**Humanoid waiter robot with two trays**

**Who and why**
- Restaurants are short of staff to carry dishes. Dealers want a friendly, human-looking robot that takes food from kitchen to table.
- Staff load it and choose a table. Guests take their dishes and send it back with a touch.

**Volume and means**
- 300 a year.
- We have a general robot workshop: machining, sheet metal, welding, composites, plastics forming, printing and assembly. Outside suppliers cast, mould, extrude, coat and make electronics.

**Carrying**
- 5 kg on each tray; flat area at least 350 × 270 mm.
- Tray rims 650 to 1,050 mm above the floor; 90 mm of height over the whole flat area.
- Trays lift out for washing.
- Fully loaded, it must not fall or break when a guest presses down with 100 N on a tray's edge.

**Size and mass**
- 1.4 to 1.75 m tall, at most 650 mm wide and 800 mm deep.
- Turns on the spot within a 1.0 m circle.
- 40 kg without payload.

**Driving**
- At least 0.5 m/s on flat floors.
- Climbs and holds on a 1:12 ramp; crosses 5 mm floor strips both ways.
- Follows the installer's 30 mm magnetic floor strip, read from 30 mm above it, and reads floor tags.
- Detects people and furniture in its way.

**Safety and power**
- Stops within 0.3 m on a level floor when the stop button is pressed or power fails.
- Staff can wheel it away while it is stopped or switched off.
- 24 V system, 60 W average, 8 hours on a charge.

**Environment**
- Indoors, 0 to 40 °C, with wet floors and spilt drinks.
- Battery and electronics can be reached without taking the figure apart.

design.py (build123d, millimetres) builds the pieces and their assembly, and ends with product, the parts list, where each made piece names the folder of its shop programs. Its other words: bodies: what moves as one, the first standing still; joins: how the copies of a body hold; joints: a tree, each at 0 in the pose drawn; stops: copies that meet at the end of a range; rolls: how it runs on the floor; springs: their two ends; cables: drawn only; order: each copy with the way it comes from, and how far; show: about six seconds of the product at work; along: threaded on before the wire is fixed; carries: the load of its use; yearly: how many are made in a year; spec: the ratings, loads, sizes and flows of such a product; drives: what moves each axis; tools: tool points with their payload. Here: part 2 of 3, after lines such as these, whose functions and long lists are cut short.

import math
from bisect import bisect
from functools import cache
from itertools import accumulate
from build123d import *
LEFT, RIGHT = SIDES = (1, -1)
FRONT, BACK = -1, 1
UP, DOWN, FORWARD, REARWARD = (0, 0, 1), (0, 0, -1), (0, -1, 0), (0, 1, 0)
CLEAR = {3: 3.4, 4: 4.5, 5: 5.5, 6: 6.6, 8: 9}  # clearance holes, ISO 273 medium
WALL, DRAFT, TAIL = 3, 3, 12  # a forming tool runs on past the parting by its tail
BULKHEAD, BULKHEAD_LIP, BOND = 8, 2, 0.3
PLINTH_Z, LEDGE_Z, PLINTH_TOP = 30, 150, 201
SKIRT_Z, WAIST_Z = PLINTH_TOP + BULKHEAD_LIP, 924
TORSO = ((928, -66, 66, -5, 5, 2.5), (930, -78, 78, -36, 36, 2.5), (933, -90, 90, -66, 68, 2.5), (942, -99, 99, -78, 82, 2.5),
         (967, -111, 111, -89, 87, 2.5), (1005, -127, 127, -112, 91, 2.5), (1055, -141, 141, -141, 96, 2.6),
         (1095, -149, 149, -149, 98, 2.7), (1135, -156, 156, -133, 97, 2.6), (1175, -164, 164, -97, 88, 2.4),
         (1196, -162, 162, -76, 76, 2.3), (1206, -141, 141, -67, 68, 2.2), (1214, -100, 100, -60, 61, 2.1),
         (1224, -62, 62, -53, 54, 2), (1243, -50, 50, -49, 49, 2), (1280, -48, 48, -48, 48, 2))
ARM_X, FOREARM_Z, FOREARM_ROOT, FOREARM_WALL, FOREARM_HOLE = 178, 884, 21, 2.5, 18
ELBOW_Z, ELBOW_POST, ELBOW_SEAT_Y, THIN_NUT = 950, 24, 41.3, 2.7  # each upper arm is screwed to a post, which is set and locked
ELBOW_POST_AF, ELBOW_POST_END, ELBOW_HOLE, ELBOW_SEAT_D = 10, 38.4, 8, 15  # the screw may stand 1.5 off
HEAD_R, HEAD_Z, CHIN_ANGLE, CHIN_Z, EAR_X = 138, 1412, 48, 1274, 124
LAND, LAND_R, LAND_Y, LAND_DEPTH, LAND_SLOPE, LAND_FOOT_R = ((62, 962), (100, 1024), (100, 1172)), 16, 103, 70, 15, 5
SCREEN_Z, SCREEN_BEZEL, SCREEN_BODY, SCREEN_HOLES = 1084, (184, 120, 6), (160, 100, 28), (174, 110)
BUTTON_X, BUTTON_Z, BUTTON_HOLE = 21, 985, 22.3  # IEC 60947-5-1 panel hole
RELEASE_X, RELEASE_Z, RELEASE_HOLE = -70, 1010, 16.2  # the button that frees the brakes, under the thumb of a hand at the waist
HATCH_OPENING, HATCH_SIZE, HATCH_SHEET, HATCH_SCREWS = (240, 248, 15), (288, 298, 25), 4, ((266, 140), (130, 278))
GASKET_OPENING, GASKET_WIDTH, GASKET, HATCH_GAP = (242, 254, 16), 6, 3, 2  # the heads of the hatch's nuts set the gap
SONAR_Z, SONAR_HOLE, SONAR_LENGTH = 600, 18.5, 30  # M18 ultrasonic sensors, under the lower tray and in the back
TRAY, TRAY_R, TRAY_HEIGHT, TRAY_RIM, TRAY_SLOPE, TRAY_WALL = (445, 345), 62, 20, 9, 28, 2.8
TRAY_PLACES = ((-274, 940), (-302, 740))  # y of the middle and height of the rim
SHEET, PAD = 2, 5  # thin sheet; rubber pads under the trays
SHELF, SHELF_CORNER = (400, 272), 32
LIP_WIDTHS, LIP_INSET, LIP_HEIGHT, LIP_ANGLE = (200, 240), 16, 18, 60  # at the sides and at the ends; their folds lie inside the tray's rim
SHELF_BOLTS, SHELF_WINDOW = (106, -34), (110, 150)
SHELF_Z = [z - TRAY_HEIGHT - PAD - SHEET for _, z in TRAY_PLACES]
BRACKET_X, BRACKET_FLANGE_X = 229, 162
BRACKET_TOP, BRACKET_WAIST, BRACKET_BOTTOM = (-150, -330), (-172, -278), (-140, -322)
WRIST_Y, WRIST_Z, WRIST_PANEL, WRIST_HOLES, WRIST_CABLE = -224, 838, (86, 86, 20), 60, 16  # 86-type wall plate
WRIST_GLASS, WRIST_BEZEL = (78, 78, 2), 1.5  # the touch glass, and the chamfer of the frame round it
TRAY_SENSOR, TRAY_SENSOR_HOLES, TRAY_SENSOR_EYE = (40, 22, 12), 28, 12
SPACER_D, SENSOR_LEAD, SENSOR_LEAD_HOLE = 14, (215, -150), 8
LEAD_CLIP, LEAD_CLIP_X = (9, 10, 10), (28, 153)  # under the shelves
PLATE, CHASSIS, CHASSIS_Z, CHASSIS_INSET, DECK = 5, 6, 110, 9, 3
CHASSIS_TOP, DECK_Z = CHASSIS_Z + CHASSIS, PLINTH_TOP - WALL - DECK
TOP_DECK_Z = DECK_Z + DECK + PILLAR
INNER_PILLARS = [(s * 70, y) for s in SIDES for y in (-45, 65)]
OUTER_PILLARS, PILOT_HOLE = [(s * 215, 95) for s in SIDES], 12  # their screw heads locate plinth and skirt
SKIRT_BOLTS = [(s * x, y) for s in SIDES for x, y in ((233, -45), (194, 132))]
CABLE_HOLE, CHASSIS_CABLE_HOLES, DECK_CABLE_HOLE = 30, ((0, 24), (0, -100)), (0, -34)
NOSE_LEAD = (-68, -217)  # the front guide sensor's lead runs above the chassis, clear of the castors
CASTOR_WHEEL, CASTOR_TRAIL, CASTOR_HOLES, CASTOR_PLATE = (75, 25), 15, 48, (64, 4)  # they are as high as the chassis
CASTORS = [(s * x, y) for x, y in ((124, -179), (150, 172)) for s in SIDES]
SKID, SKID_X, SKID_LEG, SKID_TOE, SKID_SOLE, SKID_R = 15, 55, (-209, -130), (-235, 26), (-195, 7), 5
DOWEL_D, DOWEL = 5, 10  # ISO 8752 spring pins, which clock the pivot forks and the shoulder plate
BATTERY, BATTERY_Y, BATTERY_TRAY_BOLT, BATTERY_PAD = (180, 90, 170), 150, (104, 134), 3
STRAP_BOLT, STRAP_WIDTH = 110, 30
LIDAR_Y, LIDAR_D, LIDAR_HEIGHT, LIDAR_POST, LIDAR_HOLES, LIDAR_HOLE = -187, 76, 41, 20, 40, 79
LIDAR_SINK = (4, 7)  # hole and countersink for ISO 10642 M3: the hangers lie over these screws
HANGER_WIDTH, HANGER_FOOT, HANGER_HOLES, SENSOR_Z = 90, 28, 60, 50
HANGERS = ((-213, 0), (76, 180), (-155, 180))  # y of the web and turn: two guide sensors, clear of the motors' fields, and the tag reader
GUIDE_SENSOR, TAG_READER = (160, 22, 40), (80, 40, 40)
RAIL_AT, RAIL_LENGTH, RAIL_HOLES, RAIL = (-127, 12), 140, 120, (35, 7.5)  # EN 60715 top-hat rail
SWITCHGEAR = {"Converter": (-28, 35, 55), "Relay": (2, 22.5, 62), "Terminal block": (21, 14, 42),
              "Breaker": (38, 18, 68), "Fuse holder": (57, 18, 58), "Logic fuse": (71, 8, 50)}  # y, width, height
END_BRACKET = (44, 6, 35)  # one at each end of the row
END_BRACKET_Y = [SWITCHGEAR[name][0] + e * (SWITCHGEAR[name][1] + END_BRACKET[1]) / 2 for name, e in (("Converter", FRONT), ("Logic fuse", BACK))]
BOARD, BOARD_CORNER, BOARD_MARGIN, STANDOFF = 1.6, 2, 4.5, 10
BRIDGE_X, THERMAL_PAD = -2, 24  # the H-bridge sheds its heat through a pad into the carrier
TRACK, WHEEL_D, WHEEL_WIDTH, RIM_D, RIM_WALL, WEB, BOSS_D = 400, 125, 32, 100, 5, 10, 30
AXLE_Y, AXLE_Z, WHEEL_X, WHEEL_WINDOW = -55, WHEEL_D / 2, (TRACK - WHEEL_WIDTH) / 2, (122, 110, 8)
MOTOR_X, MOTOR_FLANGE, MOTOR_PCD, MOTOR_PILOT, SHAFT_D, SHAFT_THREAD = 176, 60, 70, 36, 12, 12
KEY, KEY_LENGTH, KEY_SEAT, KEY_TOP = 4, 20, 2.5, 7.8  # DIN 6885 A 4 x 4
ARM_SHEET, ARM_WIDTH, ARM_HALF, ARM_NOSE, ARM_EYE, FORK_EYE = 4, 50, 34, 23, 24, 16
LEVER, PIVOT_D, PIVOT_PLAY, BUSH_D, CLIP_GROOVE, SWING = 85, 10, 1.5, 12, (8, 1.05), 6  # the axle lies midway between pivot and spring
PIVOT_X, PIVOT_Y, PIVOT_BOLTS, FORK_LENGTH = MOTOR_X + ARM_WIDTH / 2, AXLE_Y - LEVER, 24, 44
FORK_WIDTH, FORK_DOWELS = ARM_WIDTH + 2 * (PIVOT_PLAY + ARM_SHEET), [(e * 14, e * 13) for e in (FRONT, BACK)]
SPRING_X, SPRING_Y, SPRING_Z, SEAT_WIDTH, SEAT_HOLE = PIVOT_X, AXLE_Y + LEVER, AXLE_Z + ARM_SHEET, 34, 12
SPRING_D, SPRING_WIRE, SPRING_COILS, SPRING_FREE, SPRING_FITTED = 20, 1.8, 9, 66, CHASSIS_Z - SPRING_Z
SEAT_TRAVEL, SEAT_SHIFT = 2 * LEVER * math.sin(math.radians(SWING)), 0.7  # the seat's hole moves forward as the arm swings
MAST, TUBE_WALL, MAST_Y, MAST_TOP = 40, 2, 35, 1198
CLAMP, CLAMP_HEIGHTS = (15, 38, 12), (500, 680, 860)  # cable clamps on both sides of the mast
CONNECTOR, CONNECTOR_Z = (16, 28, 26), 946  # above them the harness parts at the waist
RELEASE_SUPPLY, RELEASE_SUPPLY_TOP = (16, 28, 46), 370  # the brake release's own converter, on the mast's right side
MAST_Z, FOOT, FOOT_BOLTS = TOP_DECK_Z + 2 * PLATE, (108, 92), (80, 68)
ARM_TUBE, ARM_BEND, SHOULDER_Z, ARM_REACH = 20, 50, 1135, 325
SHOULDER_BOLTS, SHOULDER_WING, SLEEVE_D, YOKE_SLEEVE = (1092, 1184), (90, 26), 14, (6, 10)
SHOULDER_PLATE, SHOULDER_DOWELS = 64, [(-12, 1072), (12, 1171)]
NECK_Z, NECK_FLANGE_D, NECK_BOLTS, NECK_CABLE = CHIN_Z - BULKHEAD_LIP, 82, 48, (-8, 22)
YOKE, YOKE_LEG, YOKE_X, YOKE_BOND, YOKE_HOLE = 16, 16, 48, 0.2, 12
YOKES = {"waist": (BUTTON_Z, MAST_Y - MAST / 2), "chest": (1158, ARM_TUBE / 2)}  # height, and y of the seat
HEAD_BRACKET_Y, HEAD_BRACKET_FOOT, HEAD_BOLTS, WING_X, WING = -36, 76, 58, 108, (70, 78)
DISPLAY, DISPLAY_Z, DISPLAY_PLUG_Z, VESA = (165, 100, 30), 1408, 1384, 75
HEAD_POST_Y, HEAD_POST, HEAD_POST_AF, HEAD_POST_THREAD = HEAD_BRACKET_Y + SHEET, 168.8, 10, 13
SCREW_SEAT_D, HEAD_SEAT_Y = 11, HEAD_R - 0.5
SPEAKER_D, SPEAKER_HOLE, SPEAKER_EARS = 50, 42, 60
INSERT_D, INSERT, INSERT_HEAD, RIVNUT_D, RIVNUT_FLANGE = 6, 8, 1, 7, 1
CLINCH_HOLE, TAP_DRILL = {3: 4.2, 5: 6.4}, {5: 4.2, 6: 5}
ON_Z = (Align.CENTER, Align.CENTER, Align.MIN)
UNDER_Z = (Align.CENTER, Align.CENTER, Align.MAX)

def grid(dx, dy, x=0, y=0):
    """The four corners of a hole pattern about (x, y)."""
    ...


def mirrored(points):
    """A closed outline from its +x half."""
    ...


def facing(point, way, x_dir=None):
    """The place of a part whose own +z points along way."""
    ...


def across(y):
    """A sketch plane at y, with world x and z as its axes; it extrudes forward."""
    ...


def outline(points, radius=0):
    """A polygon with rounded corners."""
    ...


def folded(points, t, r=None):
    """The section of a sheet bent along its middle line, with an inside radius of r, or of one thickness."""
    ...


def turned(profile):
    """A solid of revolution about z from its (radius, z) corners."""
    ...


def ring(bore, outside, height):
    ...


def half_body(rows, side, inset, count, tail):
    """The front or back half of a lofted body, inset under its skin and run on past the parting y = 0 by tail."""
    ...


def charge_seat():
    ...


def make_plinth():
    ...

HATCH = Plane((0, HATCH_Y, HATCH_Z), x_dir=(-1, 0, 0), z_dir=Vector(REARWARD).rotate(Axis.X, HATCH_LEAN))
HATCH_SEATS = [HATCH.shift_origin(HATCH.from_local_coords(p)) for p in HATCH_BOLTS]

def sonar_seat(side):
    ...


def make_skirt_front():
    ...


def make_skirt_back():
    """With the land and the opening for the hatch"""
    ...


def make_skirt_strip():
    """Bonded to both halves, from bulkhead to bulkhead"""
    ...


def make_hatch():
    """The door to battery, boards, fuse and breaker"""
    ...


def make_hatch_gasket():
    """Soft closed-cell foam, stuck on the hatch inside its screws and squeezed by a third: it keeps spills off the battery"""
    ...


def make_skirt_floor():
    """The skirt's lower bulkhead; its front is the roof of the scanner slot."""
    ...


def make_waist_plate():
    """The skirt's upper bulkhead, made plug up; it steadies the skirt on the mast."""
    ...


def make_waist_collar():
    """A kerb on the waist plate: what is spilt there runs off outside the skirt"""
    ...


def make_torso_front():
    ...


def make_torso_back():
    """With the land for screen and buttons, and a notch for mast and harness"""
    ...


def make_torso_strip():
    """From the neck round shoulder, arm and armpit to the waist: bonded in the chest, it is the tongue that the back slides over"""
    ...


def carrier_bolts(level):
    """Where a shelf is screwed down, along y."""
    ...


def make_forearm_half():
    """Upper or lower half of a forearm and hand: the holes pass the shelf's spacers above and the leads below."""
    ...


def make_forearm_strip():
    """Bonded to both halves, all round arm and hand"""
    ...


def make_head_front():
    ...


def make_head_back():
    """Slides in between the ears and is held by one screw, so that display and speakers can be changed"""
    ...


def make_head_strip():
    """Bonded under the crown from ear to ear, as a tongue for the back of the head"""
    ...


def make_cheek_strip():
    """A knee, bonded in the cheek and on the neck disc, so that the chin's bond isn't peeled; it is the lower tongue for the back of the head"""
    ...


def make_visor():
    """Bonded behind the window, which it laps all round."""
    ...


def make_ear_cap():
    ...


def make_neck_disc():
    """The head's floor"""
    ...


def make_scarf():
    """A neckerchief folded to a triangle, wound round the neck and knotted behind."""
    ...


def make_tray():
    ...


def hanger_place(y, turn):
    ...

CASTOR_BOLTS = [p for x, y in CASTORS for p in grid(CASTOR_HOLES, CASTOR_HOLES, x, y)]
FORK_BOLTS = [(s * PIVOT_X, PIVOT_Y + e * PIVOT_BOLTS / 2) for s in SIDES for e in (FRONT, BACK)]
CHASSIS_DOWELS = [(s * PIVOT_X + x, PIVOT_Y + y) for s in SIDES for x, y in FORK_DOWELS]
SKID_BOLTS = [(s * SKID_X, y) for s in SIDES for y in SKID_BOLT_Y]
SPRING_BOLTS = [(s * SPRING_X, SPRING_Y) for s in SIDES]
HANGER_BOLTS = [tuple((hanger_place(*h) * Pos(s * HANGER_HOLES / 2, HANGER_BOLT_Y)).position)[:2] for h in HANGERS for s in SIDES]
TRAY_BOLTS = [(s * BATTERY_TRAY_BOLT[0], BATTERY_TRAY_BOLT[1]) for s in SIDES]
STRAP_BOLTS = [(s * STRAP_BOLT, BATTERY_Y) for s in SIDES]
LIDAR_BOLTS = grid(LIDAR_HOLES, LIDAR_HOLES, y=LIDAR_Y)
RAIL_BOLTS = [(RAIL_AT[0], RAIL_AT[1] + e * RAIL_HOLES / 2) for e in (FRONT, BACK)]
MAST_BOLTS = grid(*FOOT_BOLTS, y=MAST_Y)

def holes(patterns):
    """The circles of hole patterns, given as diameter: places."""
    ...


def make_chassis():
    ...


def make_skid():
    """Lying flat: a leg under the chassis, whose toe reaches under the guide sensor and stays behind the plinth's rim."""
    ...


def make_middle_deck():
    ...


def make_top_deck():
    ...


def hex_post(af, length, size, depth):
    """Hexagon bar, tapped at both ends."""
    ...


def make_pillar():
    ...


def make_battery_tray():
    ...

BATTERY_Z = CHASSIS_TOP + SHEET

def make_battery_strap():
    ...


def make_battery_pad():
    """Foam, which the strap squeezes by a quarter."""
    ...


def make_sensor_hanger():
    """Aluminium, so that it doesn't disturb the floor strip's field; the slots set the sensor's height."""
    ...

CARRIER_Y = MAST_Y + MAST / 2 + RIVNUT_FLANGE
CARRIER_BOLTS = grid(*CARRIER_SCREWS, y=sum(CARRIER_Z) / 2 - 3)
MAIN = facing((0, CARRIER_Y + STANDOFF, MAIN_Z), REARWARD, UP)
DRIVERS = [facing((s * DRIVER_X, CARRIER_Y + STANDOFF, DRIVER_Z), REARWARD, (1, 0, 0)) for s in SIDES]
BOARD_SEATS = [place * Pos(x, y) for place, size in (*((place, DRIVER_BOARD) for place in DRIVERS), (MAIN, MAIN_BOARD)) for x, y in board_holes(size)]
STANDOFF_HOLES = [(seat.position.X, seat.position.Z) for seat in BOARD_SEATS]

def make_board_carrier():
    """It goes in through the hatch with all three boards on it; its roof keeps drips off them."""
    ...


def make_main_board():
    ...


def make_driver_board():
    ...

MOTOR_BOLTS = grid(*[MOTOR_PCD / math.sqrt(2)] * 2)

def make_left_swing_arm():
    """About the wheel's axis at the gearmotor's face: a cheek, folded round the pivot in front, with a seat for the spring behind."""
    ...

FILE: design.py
def make_right_swing_arm():
    with BuildPart() as part:
        add(make_left_swing_arm())
        mirror(about=Plane.YZ, mode=Mode.REPLACE)
    return part.part


def make_pivot_fork():
    """About the pivot; it hangs under the chassis."""
    t, top, half = ARM_SHEET, CHASSIS_Z - AXLE_Z, (FORK_WIDTH - ARM_SHEET) / 2
    with BuildPart() as part:
        with BuildSketch(Plane.XZ):
            add(folded([(-half, -FORK_EYE), (-half, top - t / 2), (half, top - t / 2), (half, -FORK_EYE)], t))
        extrude(amount=FORK_LENGTH / 2, both=True)
        with BuildSketch(Plane.YZ) as side:
            add(outline(mirrored([(FORK_EYE - 4, 2 - FORK_EYE), (FORK_LENGTH / 2, top - 4 * t), (FORK_LENGTH / 2, top)])))
            fillet(side.vertices().group_by(Axis.Y)[0], 8)
            Circle(PIVOT_D / 2, mode=Mode.SUBTRACT)
        extrude(amount=FORK_WIDTH, both=True, mode=Mode.INTERSECT)
        with Locations([(0, e * PIVOT_BOLTS / 2, top) for e in (FRONT, BACK)]):
            Hole(CLEAR[6] / 2, t)
        with Locations([(x, y, top) for x, y in FORK_DOWELS]):
            Hole(DOWEL_D / 2, t)
    return part.part


PIN_R, PIN_GROOVE_Z, PIN_CHAMFER = PIVOT_D / 2 - 0.02, FORK_WIDTH / 2 + 0.5, 0.8
PIN_END = PIN_GROOVE_Z + CLIP_GROOVE[1] + 2.5


def make_pivot_pin():
    r, groove = CLIP_GROOVE[0] / 2, PIN_GROOVE_Z + CLIP_GROOVE[1]
    end = [(PIN_R, PIN_GROOVE_Z), (r, PIN_GROOVE_Z), (r, groove), (PIN_R, groove), (PIN_R, PIN_END - PIN_CHAMFER),
           (PIN_R - PIN_CHAMFER, PIN_END), (0, PIN_END)]
    return turned([(x, -z) for x, z in end[::-1]] + end)


def make_spring():
    return ring(SPRING_D - 2 * SPRING_WIRE, SPRING_D, SPRING_FITTED)


# ======== Mast, arm frame and head bracket

# Holes in the mast's front and back wall, as diameter: places
SLEEVE_HOLES = {SLEEVE_D: [(0, z) for z in SHOULDER_BOLTS], YOKE_SLEEVE[1]: [(0, z) for z, _ in YOKES.values()]}
MAST_HOLES = {FRONT: SLEEVE_HOLES | {DOWEL_D: SHOULDER_DOWELS}, BACK: SLEEVE_HOLES | {RIVNUT_D: CARRIER_BOLTS}}


def square_tube(size):
    with BuildSketch() as wall:
        RectangleRounded(size, size, 1.5 * TUBE_WALL)
        RectangleRounded(size - 2 * TUBE_WALL, size - 2 * TUBE_WALL, 0.5 * TUBE_WALL, mode=Mode.SUBTRACT)
    return wall.sketch


def make_mast():
    with BuildPart() as part:
        extrude(square_tube(MAST), MAST_TOP - MAST_Z)
        for side, pattern in MAST_HOLES.items():
            with BuildSketch(Plane.XZ):
                with Locations((0, -MAST_Z)):
                    add(holes(pattern))
            extrude(amount=-side * MAST, mode=Mode.SUBTRACT)
    return part.part


def make_mast_sleeve():
    """Welded into the mast, so that the shoulder bolts don't crush it."""
    return ring(CLEAR[8], SLEEVE_D, MAST)


def make_yoke_sleeve():
    """Welded into the mast; it leads a yoke's screw across the tube."""
    return ring(*YOKE_SLEEVE, MAST)


def make_mast_foot():
    with BuildPart() as part:
        with BuildSketch():
            RectangleRounded(*FOOT, 8)
            add(holes({CLEAR[8]: grid(*FOOT_BOLTS)}), mode=Mode.SUBTRACT)
        extrude(amount=PLATE)
    return part.part


def make_arm_frame():
    """One tube from hand to hand, about the middle of the shoulders."""
    drop = FOREARM_Z - SHOULDER_Z
    with BuildPart() as part:
        with BuildLine() as path:
            FilletPolyline((ARM_X, -ARM_REACH, drop), (ARM_X, 0, drop), (ARM_X, 0, 0), (-ARM_X, 0, 0), (-ARM_X, 0, drop),
                           (-ARM_X, -ARM_REACH, drop), radius=ARM_BEND)
        with BuildSketch(Plane((ARM_X, -ARM_REACH, drop), x_dir=(1, 0, 0), z_dir=REARWARD)):
            add(square_tube(ARM_TUBE))
        sweep(path=path.line)
        with Locations([(s * ARM_X, y, drop + ARM_TUBE / 2) for s in SIDES for y in carrier_bolts(0)]):
            Hole(RIVNUT_D / 2, ARM_TUBE / 2)
        with Locations([facing((s * ARM_X, ARM_TUBE / 2, ELBOW_Z - SHOULDER_Z), REARWARD) for s in SIDES]):
            Hole(RIVNUT_D / 2, ARM_TUBE / 2)
    return part.part


def make_shoulder_plate():
    """Carries the arm frame on its wings and the head on its top. Its two pin holes locate it in the welding jig and on the mast."""
    half, (span, wing), top = SHOULDER_PLATE / 2, SHOULDER_WING, NECK_Z - PLATE - SHOULDER_Z
    bottom = SHOULDER_DOWELS[0][1] - 10 - SHOULDER_Z
    with BuildPart() as part:
        with BuildSketch() as plate:
            add(outline(mirrored([(half, bottom), (half, -2.5 * wing / 2), (span / 2, -wing / 2), (span / 2, wing / 2), (half, wing / 2), (half, top)])))
            fillet(plate.vertices().filter_by(lambda v: v.Y < top), 3)
            add(holes({CLEAR[8]: [(0, z - SHOULDER_Z) for z in SHOULDER_BOLTS], CLEAR[6]: [(0, YOKES["chest"][0] - SHOULDER_Z)],
                       DOWEL_D: [(x, z - SHOULDER_Z) for x, z in SHOULDER_DOWELS]}), mode=Mode.SUBTRACT)
        extrude(amount=PLATE)
    return part.part


def make_neck_flange():
    with BuildPart() as part:
        with BuildSketch():
            Circle(NECK_FLANGE_D / 2)
            add(holes({CLEAR[5]: grid(NECK_BOLTS, NECK_BOLTS), NECK_CABLE[1] + 1.5: [(0, NECK_CABLE[0])]}), mode=Mode.SUBTRACT)
        extrude(amount=PLATE)
    return part.part


def chest_room():
    return half_body(TORSO, FRONT, WALL + YOKE_BOND, 56, TAIL + WALL + YOKE_BOND)


def yoke_inserts(z, seat):
    """The mouths of the inserts' holes; mast and back bear on the inserts' heads."""
    return [(x, y - INSERT_HEAD, z) for x, y in ((0, seat), *((s * YOKE_X, LAND_Y - WALL) for s in SIDES))]


def yoke(z, seat):
    """Screwed to the mast, which it reaches past to take the screws of the back; the chest is bonded on its nose."""
    half, end = YOKE_X + YOKE_LEG / 2, LAND_Y - WALL - INSERT_HEAD
    with BuildPart() as part:
        with BuildSketch(Plane.XY.offset(z - YOKE / 2)):
            add(outline(mirrored([(half, -ARM_REACH), (half, 0)])))
            with Locations((0, -32)):
                RectangleRounded(2 * (half - YOKE_LEG), 44, 10, mode=Mode.SUBTRACT)
        extrude(amount=YOKE)
        add(chest_room(), mode=Mode.INTERSECT)
        with BuildSketch(Plane.XY.offset(z - YOKE / 2)) as legs:
            add(outline(mirrored([(half, 0), (half, end), (half - YOKE_LEG, end), (half - YOKE_LEG, seat)])))
            fillet(legs.vertices().group_by(Axis.Y)[1], 6)
            with Locations((0, seat - INSERT_HEAD + 6)):
                SlotOverall(23, 12, mode=Mode.SUBTRACT)
        extrude(amount=YOKE)
        with Locations([facing(p, REARWARD) for p in yoke_inserts(z, seat)]):
            Hole(INSERT_D / 2, YOKE_HOLE)
    return part.part


def make_waist_yoke():
    return yoke(*YOKES["waist"])


def make_chest_yoke():
    return yoke(*YOKES["chest"])


HEAD_FLOOR = NECK_Z + BULKHEAD


def make_head_bracket():
    """Stands on the neck disc: the display on its face, a speaker on each wing."""
    t, y, foot = SHEET, HEAD_BRACKET_Y, HEAD_BRACKET_FOOT / 2
    face, ears, half = DISPLAY_Z - HEAD_FLOOR, HEAD_Z - HEAD_FLOOR, VESA / 2 + 12
    wing = [(WING_X - t / 2, y + t / 2), (WING_X - t / 2, y + WING[0])]
    with BuildPart() as part:
        with BuildSketch(Plane.YZ):
            add(folded([(12, t / 2), (y + t / 2, t / 2), (y + t / 2, 20)], t))
        extrude(amount=foot, both=True)
        with BuildSketch(across(y + t)):
            add(outline(mirrored([(foot, 20), (half, 50), (half, face + half)])))
        extrude(amount=t)
        with BuildSketch(Plane.XY.offset(ears)):
            add(folded([(-x, v) for x, v in wing[::-1]] + wing, t))
        extrude(amount=WING[1] / 2, both=True)
        with BuildSketch(across(y + t)):
            add(holes({CLEAR[4]: grid(VESA, VESA, y=face), 26: [(0, DISPLAY_PLUG_Z - HEAD_FLOOR)], 5: [(0, ears)]}))
        extrude(amount=t, mode=Mode.SUBTRACT)
        with BuildSketch(Plane.YZ):
            add(holes({SPEAKER_HOLE: [(0, ears)], CLINCH_HOLE[3]: [(0, ears + e * SPEAKER_EARS / 2) for e in (1, -1)]}))
        extrude(amount=WING_X, both=True, mode=Mode.SUBTRACT)
        with BuildSketch():
            add(holes({CLEAR[5]: [(s * HEAD_BOLTS / 2, 0) for s in SIDES], NECK_CABLE[1]: [(0, NECK_CABLE[0])]}))
        extrude(amount=t, mode=Mode.SUBTRACT)
    return part.part


def make_head_post():
    """From the head bracket to the screw in the back of the head."""
    return hex_post(HEAD_POST_AF, HEAD_POST, 5, HEAD_POST_THREAD)


# ======== Tray carrier

def make_shelf():
    """The tray drops in between four flared lips, of which the front one shows under its rim."""
    t, flare = SHEET, (LIP_HEIGHT - SHEET / 2) / math.tan(math.radians(LIP_ANGLE))
    with BuildPart() as part:
        with BuildSketch() as plate:
            Rectangle(*SHELF)
            chamfer(plate.vertices(), SHELF_CORNER)
            with GridLocations(SHELF_WINDOW[0] + 70, 0, 2, 1):
                RectangleRounded(*SHELF_WINDOW, 20, mode=Mode.SUBTRACT)
        extrude(amount=t)
        for plane, size, rim, width in zip((Plane.XZ, Plane.YZ), SHELF, TRAY, LIP_WIDTHS):
            fold = rim / 2 - LIP_INSET
            with BuildSketch(plane):
                for s in SIDES:
                    add(folded([(s * (size / 2 - t), t / 2), (s * fold, t / 2), (s * (fold + flare), LIP_HEIGHT)], t))
            extrude(amount=width / 2, both=True)
        with BuildSketch():
            add(holes({CLEAR[6]: [(s * ARM_X, y) for s in SIDES for y in SHELF_BOLTS], TRAY_SENSOR_EYE: [(0, 0)],
                       CLEAR[3]: [(s * TRAY_SENSOR_HOLES / 2, 0) for s in SIDES]}))
        extrude(amount=t, mode=Mode.SUBTRACT)
    return part.part


def make_left_tray_bracket():
    """Hangs the lower shelf from the hand, and carries the wrist panel."""
    t, (top, bottom), x = SHEET, SHELF_Z, BRACKET_X - SHEET / 2
    rail = carrier_bolts(1)[1] - 70
    with BuildPart() as part:
        with BuildSketch(Plane.YZ.offset(BRACKET_X - t)):
            edges = [[(BRACKET_TOP[k], top - 8), (BRACKET_WAIST[k], WRIST_Z + 40), (BRACKET_WAIST[k], WRIST_Z - 10), (BRACKET_BOTTOM[k], bottom + 8)] for k in (0, 1)]
            add(outline(edges[0] + edges[1][::-1]))
            add(holes({CLEAR[3]: [(WRIST_Y, WRIST_Z + e * WRIST_HOLES / 2) for e in (1, -1)], WRIST_CABLE: [(WRIST_Y, WRIST_Z)]}), mode=Mode.SUBTRACT)
        extrude(amount=t)
        for (back, front), z, web in ((BRACKET_TOP, top, top - 8), (BRACKET_BOTTOM, bottom, bottom + 8)):
            with BuildSketch(across(back)):
                add(folded([(BRACKET_FLANGE_X, z - t / 2), (x, z - t / 2), (x, web)], t))
            extrude(amount=back - front)
        with BuildSketch(Plane.XY.offset(bottom - t)):
            add(outline([(BRACKET_FLANGE_X, BRACKET_BOTTOM[1]), (BRACKET_FLANGE_X, rail), (ARM_X + 16, rail), (SENSOR_LEAD[0], BRACKET_BOTTOM[1])]))
        extrude(amount=t)
        for level, d in enumerate((CLEAR[6], CLINCH_HOLE[5])):
            with Locations([(ARM_X, y, SHELF_Z[level]) for y in carrier_bolts(level)]):
                Hole(d / 2, t)
        with Locations((*SENSOR_LEAD, bottom)):
            Hole(SENSOR_LEAD_HOLE / 2, t)
    return part.part


def make_right_tray_bracket():
    with BuildPart() as part:
        add(make_left_tray_bracket())
        mirror(about=Plane.YZ, mode=Mode.REPLACE)
    return part.part


# ======== Standard parts

CAP_HEAD = {3: (5.5, 2.5), 5: (8.5, 4), 6: (10, 5), 8: (13, 6)}  # ISO 4762: head, key
BUTTON_HEAD = {3: (5.7, 1.65, 2), 4: (7.6, 2.2, 2.5), 5: (9.5, 2.75, 3), 6: (10.5, 3.3, 4)}  # ISO 7380: head, height, key
SUNK_HEAD = 6.72  # ISO 10642 M3


def hexagon(af, height, bore=0):
    with BuildPart() as part:
        with BuildSketch():
            RegularPolygon(af / 2, 6, major_radius=False)
            if bore:
                Circle(bore / 2, mode=Mode.SUBTRACT)
        extrude(amount=height)
    return part.part


def socket_screw(d, length, head, key):
    with BuildPart() as part:
        add(turned([(0, -length), (0.4 * d, -length), (d / 2, 0.1 * d - length), (d / 2, 0), *head, (0, head[-1][1])]))
        with Locations((0, 0, 0.45 * head[-1][1])):
            add(hexagon(key, d), mode=Mode.SUBTRACT)
    return part.part


@cache
def cap_screw(d, length):
    head, key = CAP_HEAD[d]
    return socket_screw(d, length, [(head / 2, 0), (head / 2, 0.9 * d), (head / 2 - 0.1 * d, d)], key)


@cache
def button_screw(d, length):
    head, height, key = BUTTON_HEAD[d]
    return socket_screw(d, length, [(head / 2, 0), (head / 2, 0.15 * height), (0.44 * head, 0.42 * height), (0.62 * key, height)], key)


def make_lidar_screw():
    """ISO 10642 M3 x 30, about the top of its head."""
    with BuildPart() as part:
        add(turned([(0, -30), (1.2, -30), (1.5, -29.7), (1.5, 1.5 - SUNK_HEAD / 2), (SUNK_HEAD / 2, 0), (0, 0)]))
        with Locations((0, 0, -1.3)):
            add(hexagon(2, 2), mode=Mode.SUBTRACT)
    return part.part


def make_elbow_screw():
    """ISO 7380-2 M5 x 10"""
    return socket_screw(5, 10, [(5.9, 0), (5.9, 0.9), (4.4, 1), (1.9, 2.75)], 3)


@cache
def pin(d, length):
    """A plain shank under z = 0."""
    with BuildPart() as part:
        Cylinder(d / 2, length, align=UNDER_Z)
    return part.part


def make_spring_pin():
    """5.5 across when free; drawn as driven in, with its slot shut."""
    r, bore = DOWEL_D / 2, DOWEL_D / 2 - 1
    return turned([(bore, 0), (r - 0.4, 0), (r, 0.9), (r, DOWEL - 0.9), (r - 0.4, DOWEL), (bore, DOWEL)])


def make_clinch_stud():
    return turned([(0, 0), (2.5, 0), (2.5, 11.4), (1.9, 12), (0, 12)])


def make_guide_bolt():
    with BuildPart() as part:
        add(hexagon(13, 5.3))
        add(pin(8, 90))
    return part.part


@cache
def make_lock_nut():
    with BuildPart() as part:
        add(hexagon(13, 6.8, 8))
        add(ring(8, 12, 9.2))
    return part.part


def flanged(bore, outside, length, flange_d, flange):
    """A sleeve under z = 0 with its flange above."""
    r = bore / 2
    return turned([(r, -length), (outside / 2, -length), (outside / 2, 0), (flange_d / 2, 0), (flange_d / 2, flange), (r, flange)])


def make_hatch_nut():
    """A rivet nut with a closed end, since it stands on the gasket's wet side."""
    with BuildPart() as part:
        add(pin(RIVNUT_D, 14))
        Cylinder(5, HATCH_GAP, align=ON_Z)
        Hole(2.5, 13)
    return part.part


def make_insert():
    with BuildPart() as part:
        add(pin(INSERT_D, INSERT))
        Hole(2.5)
    return part.part


def make_pivot_clip():
    with BuildPart() as part:
        add(ring(CLIP_GROOVE[0], 16, 1))
        Box(10, 6.8, 1, align=(Align.MIN, Align.CENTER, Align.MIN), mode=Mode.SUBTRACT)
    return part.part


def make_key():
    with BuildPart() as part:
        with BuildSketch(Plane.YZ.offset(SHAFT_D / 2 - KEY_SEAT)):
            SlotOverall(KEY_LENGTH, KEY, rotation=90)
        extrude(amount=KEY)
    return part.part


def make_elbow_post():
    with BuildPart() as part:
        add(hexagon(ELBOW_POST_AF, ELBOW_POST))
        add(pin(5, 10))
        with Locations((0, 0, ELBOW_POST)):
            Hole(2.5, 10)
    return part.part


def cable_clamp(size):
    """Stuck on by its back, x = 0; its hinged bar is drawn shut"""
    with BuildPart() as part:
        with BuildSketch():
            with Locations((size[0] / 2, 0)):
                RectangleRounded(*size[:2], 1.5)
                Rectangle(size[0] - 3, size[1] - 3, mode=Mode.SUBTRACT)
        extrude(amount=size[2] / 2, both=True)
    return part.part


def make_rail():
    width, height = RAIL
    half = [(12.5, 1), (12.5, height), (width / 2, height), (width / 2, height - 1), (13.5, height - 1), (13.5, 0)]
    with BuildPart() as part:
        with BuildSketch(Plane.XZ):
            add(outline(mirrored(half)))
        extrude(amount=RAIL_LENGTH / 2, both=True)
        with GridLocations(0, RAIL_HOLES, 1, 2):
            Hole(6.2 / 2)
    return part.part


# ======== Bought units

MODULE_LENGTH, TERMINAL_X, TERMINAL_STEP = 86, 34, 16
GEARHEAD, MOTOR, MOTOR_CAP = 55, (58, 64), (50, 40)
BUTTON_BODY, CASTOR_RACE = 30, CHASSIS_Z - 14
RAIL_CLIP_Z = 4
RAIL_CLIP = [(RAIL[0] / 2, RAIL[1]), (RAIL[0] / 2, RAIL[1] - 1), (RAIL[0] / 2 - 0.7, RAIL[1] - 1), (RAIL[0] / 2, RAIL_CLIP_Z)]


def make_module(name):
    """Switchgear in a DIN 43880 case: terminals on both shoulders, and a clip round the rail."""
    _, width, height = SWITCHGEAR[name]
    top, end = RAIL[1] + height, MODULE_LENGTH / 2
    with BuildPart() as part:
        with BuildSketch(Plane.XZ):
            add(outline(mirrored([*RAIL_CLIP, (end, RAIL_CLIP_Z), (end, top - TERMINAL_STEP), (22.5, top - TERMINAL_STEP), (22.5, top)])))
        extrude(amount=width / 2, both=True)
    return part.part


def make_end_bracket():
    """Snaps on the rail and keeps the switchgear from sliding along it; the steel claw inside is left out"""
    length, width, top = END_BRACKET
    with BuildPart() as part:
        with BuildSketch(Plane.XZ):
            add(outline(mirrored([*RAIL_CLIP, (length / 2, RAIL_CLIP_Z), (length / 2, top)])))
        extrude(amount=width / 2, both=True)
    return part.part


def box_unit(size, bores=(), d=0):
    """A boxed unit that stands on z = 0, with tapped holes in that face."""
    with BuildPart() as part:
        with BuildSketch():
            RectangleRounded(*size[:2], 3)
        extrude(amount=size[2])
        for x, y in bores:
            with Locations(facing((x, y, 0), DOWN)):
                Hole(d / 2, 10)
    return part.part


def taps(bores, d, depth=10, z=0):
    return [{"male": False, "d": d, "pitch": {3: 0.5, 4: 0.7, 5: 0.8}[d], "from": [x, y, z], "to": [x, y, z + depth]} for x, y in bores]


def pair(spacing):
    return [(s * spacing / 2, 0) for s in SIDES]


def make_battery():
    with BuildPart() as part:
        add(box_unit(BATTERY))
        with BuildSketch(Plane.XZ.offset(-STRAP_WIDTH / 2 - 5)):  # its webbing handle lies flat
            with Locations((0, BATTERY[2])):
                RectangleRounded(130, 14, 6)
                RectangleRounded(126, 10, 4, mode=Mode.SUBTRACT)
        extrude(amount=-20)
    return part.part


def make_gearmotor():
    """About its mounting face: gearhead, motor, and the cap over brake and encoder."""
    with BuildPart() as part:
        with BuildSketch():
            RectangleRounded(MOTOR_FLANGE, MOTOR_FLANGE, 4)
        extrude(amount=-GEARHEAD)
        Cylinder(MOTOR[0] / 2, GEARHEAD + MOTOR[1], align=UNDER_Z)
        Cylinder(MOTOR_CAP[0] / 2, GEARHEAD + MOTOR[1] + MOTOR_CAP[1], align=UNDER_Z)
        Cylinder(MOTOR_PILOT / 2, 3.5, align=ON_Z)
        chamfer(part.edges().sort_by(Axis.Z)[-1], 0.5)
        with Locations(MOTOR_BOLTS):
            Hole(2.5, 12)
        with Locations((0, 0, 3.5)):
            Hole(SHAFT_D / 2 + 2.03, 28)
    return part.part


def make_gearmotor_shaft():
    """About the shoulder that the wheel stops on."""
    r, end, root = SHAFT_D / 2 - 0.01, WHEEL_WIDTH - 0.5, MOTOR_X - WHEEL_X - 24.4
    with BuildPart() as part:
        add(turned([(0, root), (SHAFT_D / 2 + 2, root), (SHAFT_D / 2 + 2, 0), (r, 0), (r, end - 0.5), (r - 0.5, end), (0, end)]))
        with Locations((0, 0, WHEEL_WIDTH / 2)):
            add(make_key(), mode=Mode.SUBTRACT)
        with Locations((0, 0, end)):
            Hole(2.5, SHAFT_THREAD)
    return part.part


def make_wheel_hub():
    with BuildPart() as part:
        add(ring(RIM_D - 2 * RIM_WALL, RIM_D, WHEEL_WIDTH))
        with Locations((0, 0, WHEEL_WIDTH / 2)):
            Cylinder(RIM_D / 2, WEB)
            Cylinder(BOSS_D / 2, WHEEL_WIDTH)
        Hole(SHAFT_D / 2)
        chamfer(part.edges().filter_by(lambda e: e.geom_type == GeomType.CIRCLE and e.radius < SHAFT_D), 0.5)
        Box(KEY_TOP, KEY, WHEEL_WIDTH, align=(Align.MIN, Align.CENTER, Align.MIN), mode=Mode.SUBTRACT)
    return part.part


def make_tyre():
    with BuildPart() as part:
        with BuildSketch(Plane.XZ) as tread:
            add(outline([(RIM_D / 2, 0), (WHEEL_D / 2, 0), (WHEEL_D / 2, WHEEL_WIDTH), (RIM_D / 2, WHEEL_WIDTH)]))
            fillet(tread.vertices().group_by(Axis.X)[-1], 7)
        revolve(axis=Axis.Z)
    return part.part


def make_castor_plate():
    size, t = CASTOR_PLATE
    with BuildPart() as part:
        with BuildSketch(Plane.XY.offset(CHASSIS_Z - t)):
            RectangleRounded(size, size, 6)
            add(holes({CLEAR[6]: grid(CASTOR_HOLES, CASTOR_HOLES)}), mode=Mode.SUBTRACT)
        extrude(amount=t)
        with Locations((0, 0, CASTOR_RACE)):
            add(ring(12.1, 44, CHASSIS_Z - t - CASTOR_RACE))
    return part.part


def make_castor_fork():
    r, half = CASTOR_WHEEL[0] / 2, CASTOR_WHEEL[1] / 2 + 0.5
    with BuildPart() as part:
        with BuildSketch(Plane.YZ):
            add(outline([(-16, CASTOR_RACE - 4), (16, CASTOR_RACE - 4), (CASTOR_TRAIL + 12, r - 10), (CASTOR_TRAIL - 10, r - 10)], 5))
        extrude(amount=half + 2.5, both=True)
        Box(2 * half, 2 * CASTOR_WHEEL[0], CASTOR_RACE - 8, align=ON_Z, mode=Mode.SUBTRACT)
        with Locations((0, 0, CASTOR_RACE - 0.05)):
            Cylinder(23, 8, align=UNDER_Z)
            Cylinder(6, 9.5, align=ON_Z)
        with Locations(facing((0, CASTOR_TRAIL, r), (1, 0, 0))):
            Cylinder(4, 2 * half + 6)
    return part.part


def make_castor_wheel():
    with BuildPart() as part:
        Cylinder(CASTOR_WHEEL[0] / 2, CASTOR_WHEEL[1])
        fillet(part.edges().filter_by(GeomType.CIRCLE), 5)
        Hole(4.05)
    return part.part


def make_lidar():
    with BuildPart() as part:
        Cylinder(LIDAR_D / 2, LIDAR_HEIGHT, align=ON_Z)
        fillet(part.edges().sort_by(Axis.Z)[-1], 4)
        with Locations([facing((x, y, 0), DOWN) for x, y in grid(LIDAR_HOLES, LIDAR_HOLES)]):
            Hole(1.5, 10)
    return part.part


def make_wrist_panel():
    with BuildPart() as part:
        add(box_unit(WRIST_PANEL, pair(WRIST_HOLES), 3))
        chamfer(part.edges().group_by(Axis.Z)[-1], WRIST_BEZEL)
        with Locations((0, 0, WRIST_PANEL[2] - WRIST_GLASS[2])):
            add(box_unit(WRIST_GLASS), mode=Mode.SUBTRACT)
    return part.part


def make_screen():
    """About the back of its bezel."""
    with BuildPart() as part:
        with BuildSketch():
            RectangleRounded(*SCREEN_BEZEL[:2], 5)
        extrude(amount=SCREEN_BEZEL[2] + 1)
        with Locations((0, 0, SCREEN_BEZEL[2] + 0.5)):
            Box(154, 86, 1, align=ON_Z, mode=Mode.SUBTRACT)
        with Locations([facing((x, y, 0), DOWN) for x, y in grid(*SCREEN_HOLES)]):
            Hole(1.5, SCREEN_BEZEL[2])
        with BuildSketch():
            RectangleRounded(*SCREEN_BODY[:2], 4)
        extrude(amount=-SCREEN_BODY[2])
    return part.part


def make_stop_button():
    return turned([(0, -BUTTON_BODY), (11, -BUTTON_BODY), (11, 0), (14, 0), (14, 6), (8, 6), (8, 12), (16, 12), (16, 18), (11, 22), (0, 23)])


def make_power_button():
    return turned([(0, -BUTTON_BODY), (11, -BUTTON_BODY), (11, 0), (12.5, 0), (12.5, 1), (10, 2.5), (8, 2.5), (8, 2), (0, 2)])


def make_release_button():
    return turned([(0, -BUTTON_BODY), (8, -BUTTON_BODY), (8, 0), (9, 0), (9, 1), (7.5, 2), (6, 2), (6, 1.5), (0, 1.5)])


def make_charge_socket():
    return turned([(0, -14), (7.95, -14), (7.95, 0), (9.5, 0), (9.5, 2), (7.5, 2), (7.5, 7), (6, 7), (6, -2), (0, -2)])


def make_sonar():
    return turned([(0, -SONAR_LENGTH), (9, -SONAR_LENGTH), (9, 0), (11.5, 0), (11.5, 1), (10.5, 2), (8, 2), (8, 1.5), (0, 1.5)])


def make_speaker():
    with BuildPart() as part:
        with BuildSketch():
            Circle(SPEAKER_D / 2)
            SlotOverall(SPEAKER_EARS + 9, 9)
            add(holes({CLEAR[3]: pair(SPEAKER_EARS)}), mode=Mode.SUBTRACT)
        extrude(amount=4)
        add(turned([(0, -18), (14, -18), (14, -8), (20, 0), (0, 0)]))
        add(turned([(0, 0), (7, -3), (21, 4), (0, 4)]), mode=Mode.SUBTRACT)
    return part.part


# ======== Places

DECK_TOP, TOP_DECK_TOP = DECK_Z + DECK, TOP_DECK_Z + PLATE
WORLD, HEAD = Location(), Pos(0, 0, HEAD_Z)
LIDAR_Z, DROOP_Z = CHASSIS_TOP + LIDAR_POST, AXLE_Z - SEAT_TRAVEL - 0.7
SPACER_Z = FOREARM_Z + ARM_TUBE / 2 + RIVNUT_FLANGE
ARM_BOLTS, LOWER_BOLTS = ([(s * ARM_X, y) for s in SIDES for y in carrier_bolts(level)] for level in (0, 1))
SHELVES = [Pos(0, y, z) for (y, _), z in zip(TRAY_PLACES, SHELF_Z)]
SENSORS = [hanger_place(*h) * facing((0, 0, SENSOR_Z - CHASSIS_Z), FORWARD, (1, 0, 0)) for h in HANGERS]
WRISTS = [facing((s * BRACKET_X, WRIST_Y, WRIST_Z), (s, 0, 0), UP) for s in SIDES]
SPEAKERS = [facing((s * WING_X, 0, HEAD_Z), (s, 0, 0), UP) for s in SIDES]
SCREEN = facing((0, LAND_Y, SCREEN_Z), REARWARD, (1, 0, 0))
FACE = facing((0, HEAD_BRACKET_Y, DISPLAY_Z), FORWARD, (1, 0, 0))
ELBOWS = [(s * ARM_X, ELBOW_Z) for s in SIDES]
SONARS = [sonar_seat(side).location for side in (FRONT, BACK)]

BUTTONS = [facing((s * BUTTON_X, LAND_Y, BUTTON_Z), REARWARD) for s in SIDES]
RELEASE = facing((RELEASE_X, LAND_Y, RELEASE_Z), REARWARD)
CONNECTORS = [Pos(s * (MAST + CONNECTOR[0]) / 2, MAST_Y, CONNECTOR_Z) for s in SIDES]
FLOOR_SENSOR = {"guide": (GUIDE_SENSOR[0], GUIDE_SENSOR[2], GUIDE_SENSOR[1]), "tag": TAG_READER}


def at(places, z, way=UP):
    """Parts at places in plan and one height, with their heads toward way."""
    return [facing((x, y, z), way) for x, y in places]


def from_behind(places, y):
    """Parts at places in the front view and one depth, with their heads to the rear."""
    return [facing((x, y, z), REARWARD) for x, z in places]


def behind(place, bores, t):
    """Screws that go through a wall of thickness t into the back of a unit."""
    return [place * facing((x, y, -t), DOWN) for x, y in bores]


def on_axle(x):
    """A place on both wheels' axis, facing outward."""
    return [facing((s * x, AXLE_Y, AXLE_Z), (s, 0, 0), (0, s, 0)) for s in SIDES]


def on_pivot(reach):
    """Both ends of both pivots, facing away from the middle of the fork."""
    return [facing((s * PIVOT_X + e * reach, PIVOT_Y, AXLE_Z), (e, 0, 0), UP) for s in SIDES for e in SIDES]


def module_place(name):
    return Pos(RAIL_AT[0], SWITCHGEAR[name][0], TOP_DECK_TOP)


RIVET_NUTS_BEHIND = from_behind(CARRIER_BOLTS, MAST_Y + MAST / 2) + from_behind(ELBOWS, ARM_TUBE / 2)
ABOUT_TURNS = [Rotation(0, 0, 0), Rotation(0, 0, 180)]
FOREARMS = [facing((s * ARM_X, 0, FOREARM_Z), FORWARD, (h, 0, 0)) for s in SIDES for h in SIDES]

if __name__ == "__main__":
    chassis_bushing, deck_bushing = flanged(26, CABLE_HOLE, 8, 34, 1.5), flanged(26, CABLE_HOLE, 5, 34, 1.5)
    rivet_nut, standoff, clinch_nut = flanged(5, RIVNUT_D, 12, 10, RIVNUT_FLANGE), ring(3, 4.2, STANDOFF), flanged(5, 6.4, 0.9, 8.7, 2)
    headed_insert = flanged(5, INSERT_D, INSERT, 10, INSERT_HEAD)
    pillar, fork, pivot_pin = make_pillar(), make_pivot_fork(), make_pivot_pin()
    hanger, driver, forearm, ear, shelf, tray = (make_sensor_hanger(), make_driver_board(), make_forearm_half(), make_ear_cap(),
                                                 make_shelf(), make_tray())

    def every(places, shape):
        return [place * shape for place in places]

    assembly = Compound(children=[
        Pos(0, 0, CHASSIS_Z) * make_chassis(),  # Chassis-1
        *every(at(INNER_PILLARS + OUTER_PILLARS, CHASSIS_TOP) + at(INNER_PILLARS, DECK_TOP), pillar),  # Pillar
        *every(at(INNER_PILLARS + OUTER_PILLARS, CHASSIS_Z, DOWN) + at(OUTER_PILLARS, DECK_TOP) + at(INNER_PILLARS, TOP_DECK_TOP), cap_screw(6, 16)),  # Pillar screw, thread lock
        *every(at(INNER_PILLARS, DECK_TOP + 11), pin(6, 25)),  # Pillar stud
        Pos(0, 0, DECK_Z) * make_middle_deck(),  # Middle deck-1
        Pos(0, 0, TOP_DECK_Z) * make_top_deck(),  # Top deck-1
        *every(at(CHASSIS_CABLE_HOLES, CHASSIS_TOP) + at([DECK_CABLE_HOLE], TOP_DECK_TOP), chassis_bushing),  # Cable bushing
        *every(at([DECK_CABLE_HOLE], DECK_TOP), deck_bushing),  # Short cable bushing
        Pos(*NOSE_LEAD, CHASSIS_TOP) * flanged(5.5, SENSOR_LEAD_HOLE, 8, 10, 1),  # Nose bushing-1
        *every([Pos(x, y) for x, y in CASTORS], make_castor_plate()),  # Castor plate
        *every([Pos(x, y) for x, y in CASTORS], make_castor_fork()),  # Castor fork
        *every([facing((x, y + CASTOR_TRAIL, CASTOR_WHEEL[0] / 2), (1, 0, 0)) for x, y in CASTORS], make_castor_wheel()),  # Castor wheel
        *every(at(CASTOR_BOLTS, CHASSIS_Z - CASTOR_PLATE[1], DOWN), cap_screw(6, 10)),  # Castor screw, thread lock
        *every([facing((s * SKID_X - SKID / 2, 0, 0), (1, 0, 0), REARWARD) for s in SIDES], make_skid()),  # Skid
        *every(at(SKID_BOLTS, CHASSIS_TOP), cap_screw(6, 20)),  # Skid screw

        *every([Pos(s * PIVOT_X, PIVOT_Y, AXLE_Z) for s in SIDES], fork),  # Pivot fork
        *every(at(CHASSIS_DOWELS, CHASSIS_TOP, DOWN) + from_behind(SHOULDER_DOWELS, ARM_TUBE / 2), make_spring_pin()),  # Dowel
        *every(at(FORK_BOLTS, CHASSIS_Z - ARM_SHEET, DOWN), cap_screw(6, 10)),  # Fork screw, thread lock
        *every(on_pivot(0)[::2], pivot_pin),  # Pivot pin
        *every(on_pivot(PIN_GROOVE_Z + 0.02), make_pivot_clip()),  # Pivot clip
        *every(on_pivot(ARM_WIDTH / 2), flanged(PIVOT_D + 0.03, BUSH_D, 4, 18, 1)),  # Pivot bush
        Pos(MOTOR_X, AXLE_Y, AXLE_Z) * make_left_swing_arm(),  # Left swing arm-1
        Pos(-MOTOR_X, AXLE_Y, AXLE_Z) * make_right_swing_arm(),  # Right swing arm-1
        *every(at(SPRING_BOLTS, CHASSIS_TOP), make_guide_bolt()),  # Guide bolt, thread lock
        *every(at(SPRING_BOLTS, SPRING_Z), make_spring()),  # Spring
        *every(at(SPRING_BOLTS, CHASSIS_Z, DOWN), ring(8, 14, SPRING_FITTED - SEAT_TRAVEL - 0.7)),  # Bump buffer
        *every(at(SPRING_BOLTS, DROOP_Z, DOWN), ring(8, 16, 3)),  # Droop buffer
        *every(at(SPRING_BOLTS, DROOP_Z - 3, DOWN), ring(8.4, 16, 1.6)),  # Droop washer
        *every(at(SPRING_BOLTS, DROOP_Z - 4.6, DOWN), make_lock_nut()),  # Droop nut
        *every(on_axle(MOTOR_X), make_gearmotor()),  # Gearmotor
        *every(on_axle(WHEEL_X), make_gearmotor_shaft()),  # Gearmotor shaft
        *every([place * Pos(x, y) for place in on_axle(MOTOR_X + ARM_SHEET) for x, y in MOTOR_BOLTS], cap_screw(5, 12)),  # Motor screw, thread lock
        *every(on_axle(TRACK / 2), make_key()),  # Key
        *every(on_axle(WHEEL_X), make_wheel_hub()),  # Wheel hub
        *every(on_axle(WHEEL_X), make_tyre()),  # Tyre
        *every(on_axle(WHEEL_X + WHEEL_WIDTH), ring(5.3, 20, 2)),  # Wheel washer
        *every(on_axle(WHEEL_X + WHEEL_WIDTH + 2), cap_screw(5, 12)),  # Wheel screw, thread lock

        *every([hanger_place(*h) for h in HANGERS], hanger),  # Sensor hanger
        *every(at(HANGER_BOLTS, CHASSIS_Z - SHEET, DOWN), button_screw(5, 8)),  # Hanger screw, thread lock
        *every(SENSORS[:2], box_unit(FLOOR_SENSOR["guide"], pair(HANGER_HOLES), 5)),  # Guide sensor
        *every(SENSORS[2:], box_unit(FLOOR_SENSOR["tag"], pair(HANGER_HOLES), 5)),  # Tag reader
        *every([p for place in SENSORS for p in behind(place, pair(HANGER_HOLES), SHEET)], button_screw(5, 10)),  # Sensor screw
        Pos(0, LIDAR_Y, LIDAR_Z) * make_lidar(),  # Lidar-1
        *every(at(LIDAR_BOLTS, CHASSIS_TOP), ring(3.2, 8, LIDAR_POST)),  # Lidar post
        *every(at(LIDAR_BOLTS, CHASSIS_Z + (LIDAR_SINK[1] - SUNK_HEAD) / 2, DOWN), make_lidar_screw()),  # Lidar screw
        Pos(0, BATTERY_Y, CHASSIS_TOP) * make_battery_tray(),  # Battery tray-1
        Pos(0, BATTERY_Y, BATTERY_Z) * make_battery(),  # Battery-1
        Pos(0, BATTERY_Y, BATTERY_Z + BATTERY[2] - 0.5) * make_battery_pad(),  # Battery pad-1
        Pos(0, BATTERY_Y, DECK_TOP) * make_battery_strap(),  # Battery strap-1
        *every(at(TRAY_BOLTS, BATTERY_Z) + at(STRAP_BOLTS, DECK_TOP + SHEET), button_screw(5, 8)),  # Battery screw, thread lock
        *every(at(STRAP_BOLTS, DECK_Z, DOWN) + at(LOWER_BOLTS, SHELF_Z[1] - SHEET, DOWN), clinch_nut),  # Clinch nut
        Pos(*RAIL_AT, TOP_DECK_TOP) * make_rail(),  # Rail-1
        *every(at(RAIL_BOLTS, TOP_DECK_TOP + 1), button_screw(5, 8)),  # Rail screw, thread lock
        module_place("Converter") * make_module("Converter"),  # Converter-1
        module_place("Relay") * make_module("Relay"),  # Relay-1
        module_place("Terminal block") * make_module("Terminal block"),  # Terminal block-1
        module_place("Breaker") * make_module("Breaker"),  # Breaker-1
        module_place("Fuse holder") * make_module("Fuse holder"),  # Fuse holder-1
        module_place("Logic fuse") * make_module("Logic fuse"),  # Logic fuse-1
        *every([Pos(RAIL_AT[0], y, TOP_DECK_TOP) for y in END_BRACKET_Y], make_end_bracket()),  # End bracket
        WORLD * make_board_carrier(),  # Board carrier-1
        *every(from_behind(CARRIER_BOLTS, CARRIER_Y + DECK), button_screw(5, 16)),  # Carrier screw, thread lock
        *every(from_behind(STANDOFF_HOLES, CARRIER_Y), standoff),  # Standoff
        *every([place * Pos(BRIDGE_X, 0, DECK - STANDOFF) for place in DRIVERS], box_unit((THERMAL_PAD, THERMAL_PAD, STANDOFF - DECK))),  # Thermal pad
        *every(DRIVERS, driver),  # Driver board
        MAIN * make_main_board(),  # Main board-1
        *every([seat * Pos(0, 0, BOARD) for seat in BOARD_SEATS], button_screw(3, 8)),  # Board screw

        Pos(0, MAST_Y, TOP_DECK_TOP) * make_mast_foot(),  # Mast foot-1
        Pos(0, MAST_Y, MAST_Z) * make_mast(),  # Mast-1
        *every(from_behind(SLEEVE_HOLES[SLEEVE_D], MAST_Y - MAST / 2), make_mast_sleeve()),  # Mast sleeve
        *every(from_behind(SLEEVE_HOLES[YOKE_SLEEVE[1]], MAST_Y - MAST / 2), make_yoke_sleeve()),  # Yoke sleeve
        *every([Location((s * MAST / 2, MAST_Y + 1, z), 90 - 90 * s) for z in CLAMP_HEIGHTS for s in SIDES], cable_clamp(CLAMP)),  # Cable clamp
        CONNECTORS[0] * box_unit(CONNECTOR),  # Waist connector-1
        CONNECTORS[1] * box_unit(CONNECTOR),  # Waist power connector-1
        Pos(-(MAST + RELEASE_SUPPLY[0]) / 2, MAST_Y, RELEASE_SUPPLY_TOP - RELEASE_SUPPLY[2]) * box_unit(RELEASE_SUPPLY),  # Release converter-1
        *every(at(MAST_BOLTS, MAST_Z), cap_screw(8, 25)),  # Foot bolt
        *every(at(MAST_BOLTS, TOP_DECK_Z, DOWN), make_lock_nut()),  # Foot nut
        Pos(0, 0, SHOULDER_Z) * make_arm_frame(),  # Arm frame-1
        facing((0, MAST_Y - MAST / 2, SHOULDER_Z), FORWARD, (1, 0, 0)) * make_shoulder_plate(),  # Shoulder plate-1
        Pos(0, 0, NECK_Z - PLATE) * make_neck_flange(),  # Neck flange-1
        *every([facing((0, ARM_TUBE / 2, z), FORWARD) for z in SHOULDER_BOLTS], cap_screw(8, 60)),  # Shoulder bolt
        *every([facing((0, MAST_Y + MAST / 2, z), REARWARD) for z in SHOULDER_BOLTS], make_lock_nut()),  # Shoulder nut
        *every(at(ARM_BOLTS, SPACER_Z - RIVNUT_FLANGE) + RIVET_NUTS_BEHIND, rivet_nut),  # Rivet nut
        *every(from_behind(ELBOWS, ARM_TUBE / 2 + RIVNUT_FLANGE), hexagon(8, THIN_NUT, 5)),  # Elbow nut
        *every(from_behind(ELBOWS, ELBOW_POST_END - ELBOW_POST), make_elbow_post()),  # Elbow post

        WORLD * make_plinth(),  # Plinth-1
        charge_seat().location * make_charge_socket(),  # Charging socket-1
        charge_seat().offset(-WALL - 3.1).location * hexagon(19, 3, 15.9),  # Socket nut-1
        Pos(0, 0, PLINTH_TOP) * make_skirt_floor(),  # Skirt floor-1
        WORLD * make_skirt_front(),  # Skirt front-1
        WORLD * make_skirt_back(),  # Skirt back-1
        *every(ABOUT_TURNS, make_skirt_strip()),  # Skirt strip
        *every(SONARS, make_sonar()),  # Ultrasonic sensor
        *every([place * Pos(0, 0, -WALL - 4.1) for place in SONARS], hexagon(24, 4, 18)),  # Sensor nut
        Location((0, 0, WAIST_Z + BULKHEAD_LIP), (0, 180, 0)) * make_waist_plate(),  # Waist plate-1
        Pos(0, 0, WAIST_Z + BULKHEAD_LIP) * make_waist_collar(),  # Waist collar-1
        *every(at(SKIRT_BOLTS, DECK_Z, DOWN), cap_screw(5, 16)),  # Skirt screw
        *every([seat.location for seat in HATCH_SEATS], make_hatch_nut()),  # Hatch nut
        HATCH.offset(HATCH_GAP - GASKET).location * make_hatch_gasket(),  # Hatch gasket-1
        HATCH.offset(HATCH_GAP).location * make_hatch(),  # Hatch-1
        *every([seat.offset(HATCH_GAP + HATCH_SHEET).location for seat in HATCH_SEATS], button_screw(5, 16)),  # Hatch screw
        *every(at(SKIRT_BOLTS, PLINTH_TOP + BULKHEAD), headed_insert),  # Skirt insert

        WORLD * make_torso_front(),  # Torso front-1
        WORLD * make_torso_back(),  # Torso back-1
        *every(ABOUT_TURNS, make_torso_strip()),  # Torso strip
        WORLD * make_waist_yoke(),  # Waist yoke-1
        WORLD * make_chest_yoke(),  # Chest yoke-1
        *every([facing(p, REARWARD) for sizes in YOKES.values() for p in yoke_inserts(*sizes)], headed_insert),  # Yoke insert
        facing((0, MAST_Y + MAST / 2, YOKES["waist"][0]), REARWARD) * cap_screw(5, 50),  # Waist yoke screw-1
        facing((0, MAST_Y + MAST / 2, YOKES["chest"][0]), REARWARD) * cap_screw(5, 55),  # Chest yoke screw-1
        *every(from_behind([(s * YOKE_X, z) for z, _ in YOKES.values() for s in SIDES], LAND_Y), button_screw(5, 10)),  # Back screw
        *every(from_behind(ELBOWS, ELBOW_SEAT_Y), make_elbow_screw()),  # Elbow screw
        SCREEN * make_screen(),  # Touchscreen-1
        *every(behind(SCREEN, grid(*SCREEN_HOLES), WALL), button_screw(3, 8)),  # Screen screw
        BUTTONS[0] * make_stop_button(),  # Stop button-1
        BUTTONS[1] * make_power_button(),  # Power button-1
        *every([place * Pos(0, 0, -WALL - 3) for place in BUTTONS], hexagon(25, 3, 22)),  # Button nut
        RELEASE * make_release_button(),  # Brake release button-1
        RELEASE * Pos(0, 0, -WALL - 3) * hexagon(19, 3, 16),  # Release nut-1
        *every(FOREARMS, forearm),  # Forearm half
        *every(FOREARMS[::2], make_forearm_strip()),  # Forearm strip

        Pos(0, 0, NECK_Z) * make_neck_disc(),  # Neck disc-1
        *every(at(grid(NECK_BOLTS, NECK_BOLTS) + pair(HEAD_BOLTS), HEAD_FLOOR), make_insert()),  # Neck insert
        *every(at(grid(NECK_BOLTS, NECK_BOLTS), NECK_Z - PLATE, DOWN), cap_screw(5, 12)),  # Neck screw
        Pos(0, 0, HEAD_FLOOR) * make_head_bracket(),  # Head bracket-1
        *every(at(pair(HEAD_BOLTS), HEAD_FLOOR + SHEET), button_screw(5, 8)),  # Head bracket screw
        Pos(0, NECK_CABLE[0], HEAD_FLOOR + SHEET) * flanged(18, NECK_CABLE[1], SHEET + BULKHEAD + PLATE, 26, 1.5),  # Neck bushing-1
        FACE * box_unit(DISPLAY, grid(VESA, VESA), 4),  # Face display-1
        *every(behind(FACE, grid(VESA, VESA), SHEET), button_screw(4, 8)),  # Display screw
        facing((0, HEAD_BRACKET_Y, HEAD_Z), REARWARD) * make_clinch_stud(),  # Head stud, thread lock-1
        facing((0, HEAD_POST_Y, HEAD_Z), REARWARD) * make_head_post(),  # Head post-1
        *every([p for place in SPEAKERS for p in behind(place, pair(SPEAKER_EARS), SHEET)], flanged(3, CLINCH_HOLE[3], 0.9, 6.3, 1.5)),  # Speaker nut
        *every(SPEAKERS, make_speaker()),  # Speaker
        *every([place * Pos(x, y, 4) for place in SPEAKERS for x, y in pair(SPEAKER_EARS)], button_screw(3, 8)),  # Speaker screw
        HEAD * make_head_front(),  # Head front-1
        HEAD * make_head_back(),  # Head back-1
        HEAD * make_head_strip(),  # Head strip-1
        *every([HEAD * turn for turn in ABOUT_TURNS], make_cheek_strip()),  # Cheek strip
        facing((0, HEAD_SEAT_Y, HEAD_Z), REARWARD) * button_screw(5, 10),  # Head screw-1
        HEAD * make_visor(),  # Visor-1
        *every([facing((s * EAR_X, 0, HEAD_Z), (s, 0, 0), (0, 0, -s)) for s in SIDES], ear),  # Ear cap
        WORLD * make_scarf(),  # Scarf-1

        *every(at(ARM_BOLTS, SPACER_Z), ring(5.3, SPACER_D, SHELF_Z[0] - SHEET - SPACER_Z)),  # Shelf spacer
        WORLD * make_left_tray_bracket(),  # Left tray bracket-1
        WORLD * make_right_tray_bracket(),  # Right tray bracket-1
        Pos(-SENSOR_LEAD[0], SENSOR_LEAD[1], SHELF_Z[1]) * flanged(5.5, SENSOR_LEAD_HOLE, 4, 10, 1),  # Sensor bushing-1
        *every(SHELVES, shelf),  # Shelf
        *every(at(ARM_BOLTS, SHELF_Z[0] + SHEET), button_screw(5, 30)),  # Upper shelf screw
        *every(at(LOWER_BOLTS, SHELF_Z[1] + SHEET), button_screw(5, 8)),  # Lower shelf screw, thread lock
        *every([place * facing((0, 0, 0), DOWN, (1, 0, 0)) for place in SHELVES], box_unit(TRAY_SENSOR, pair(TRAY_SENSOR_HOLES), 3)),  # Tray sensor
        *every([place * Pos(x, y, SHEET) for place in SHELVES for x, y in pair(TRAY_SENSOR_HOLES)], button_screw(3, 8)),  # Tray sensor screw
        *every([place * facing((s * x, 0, 0), (1, 0, 0), DOWN) for place, s in zip(SHELVES, SIDES) for x in LEAD_CLIP_X], cable_clamp(LEAD_CLIP)),  # Lead clip
        *every(WRISTS, make_wrist_panel()),  # Wrist panel
        *every([place * Pos(0, 0, WRIST_PANEL[2] - WRIST_GLASS[2]) for place in WRISTS], box_unit(WRIST_GLASS)),  # Wrist glass
        *every([p for place in WRISTS for p in behind(place, pair(WRIST_HOLES), SHEET)], button_screw(3, 8)),  # Panel screw
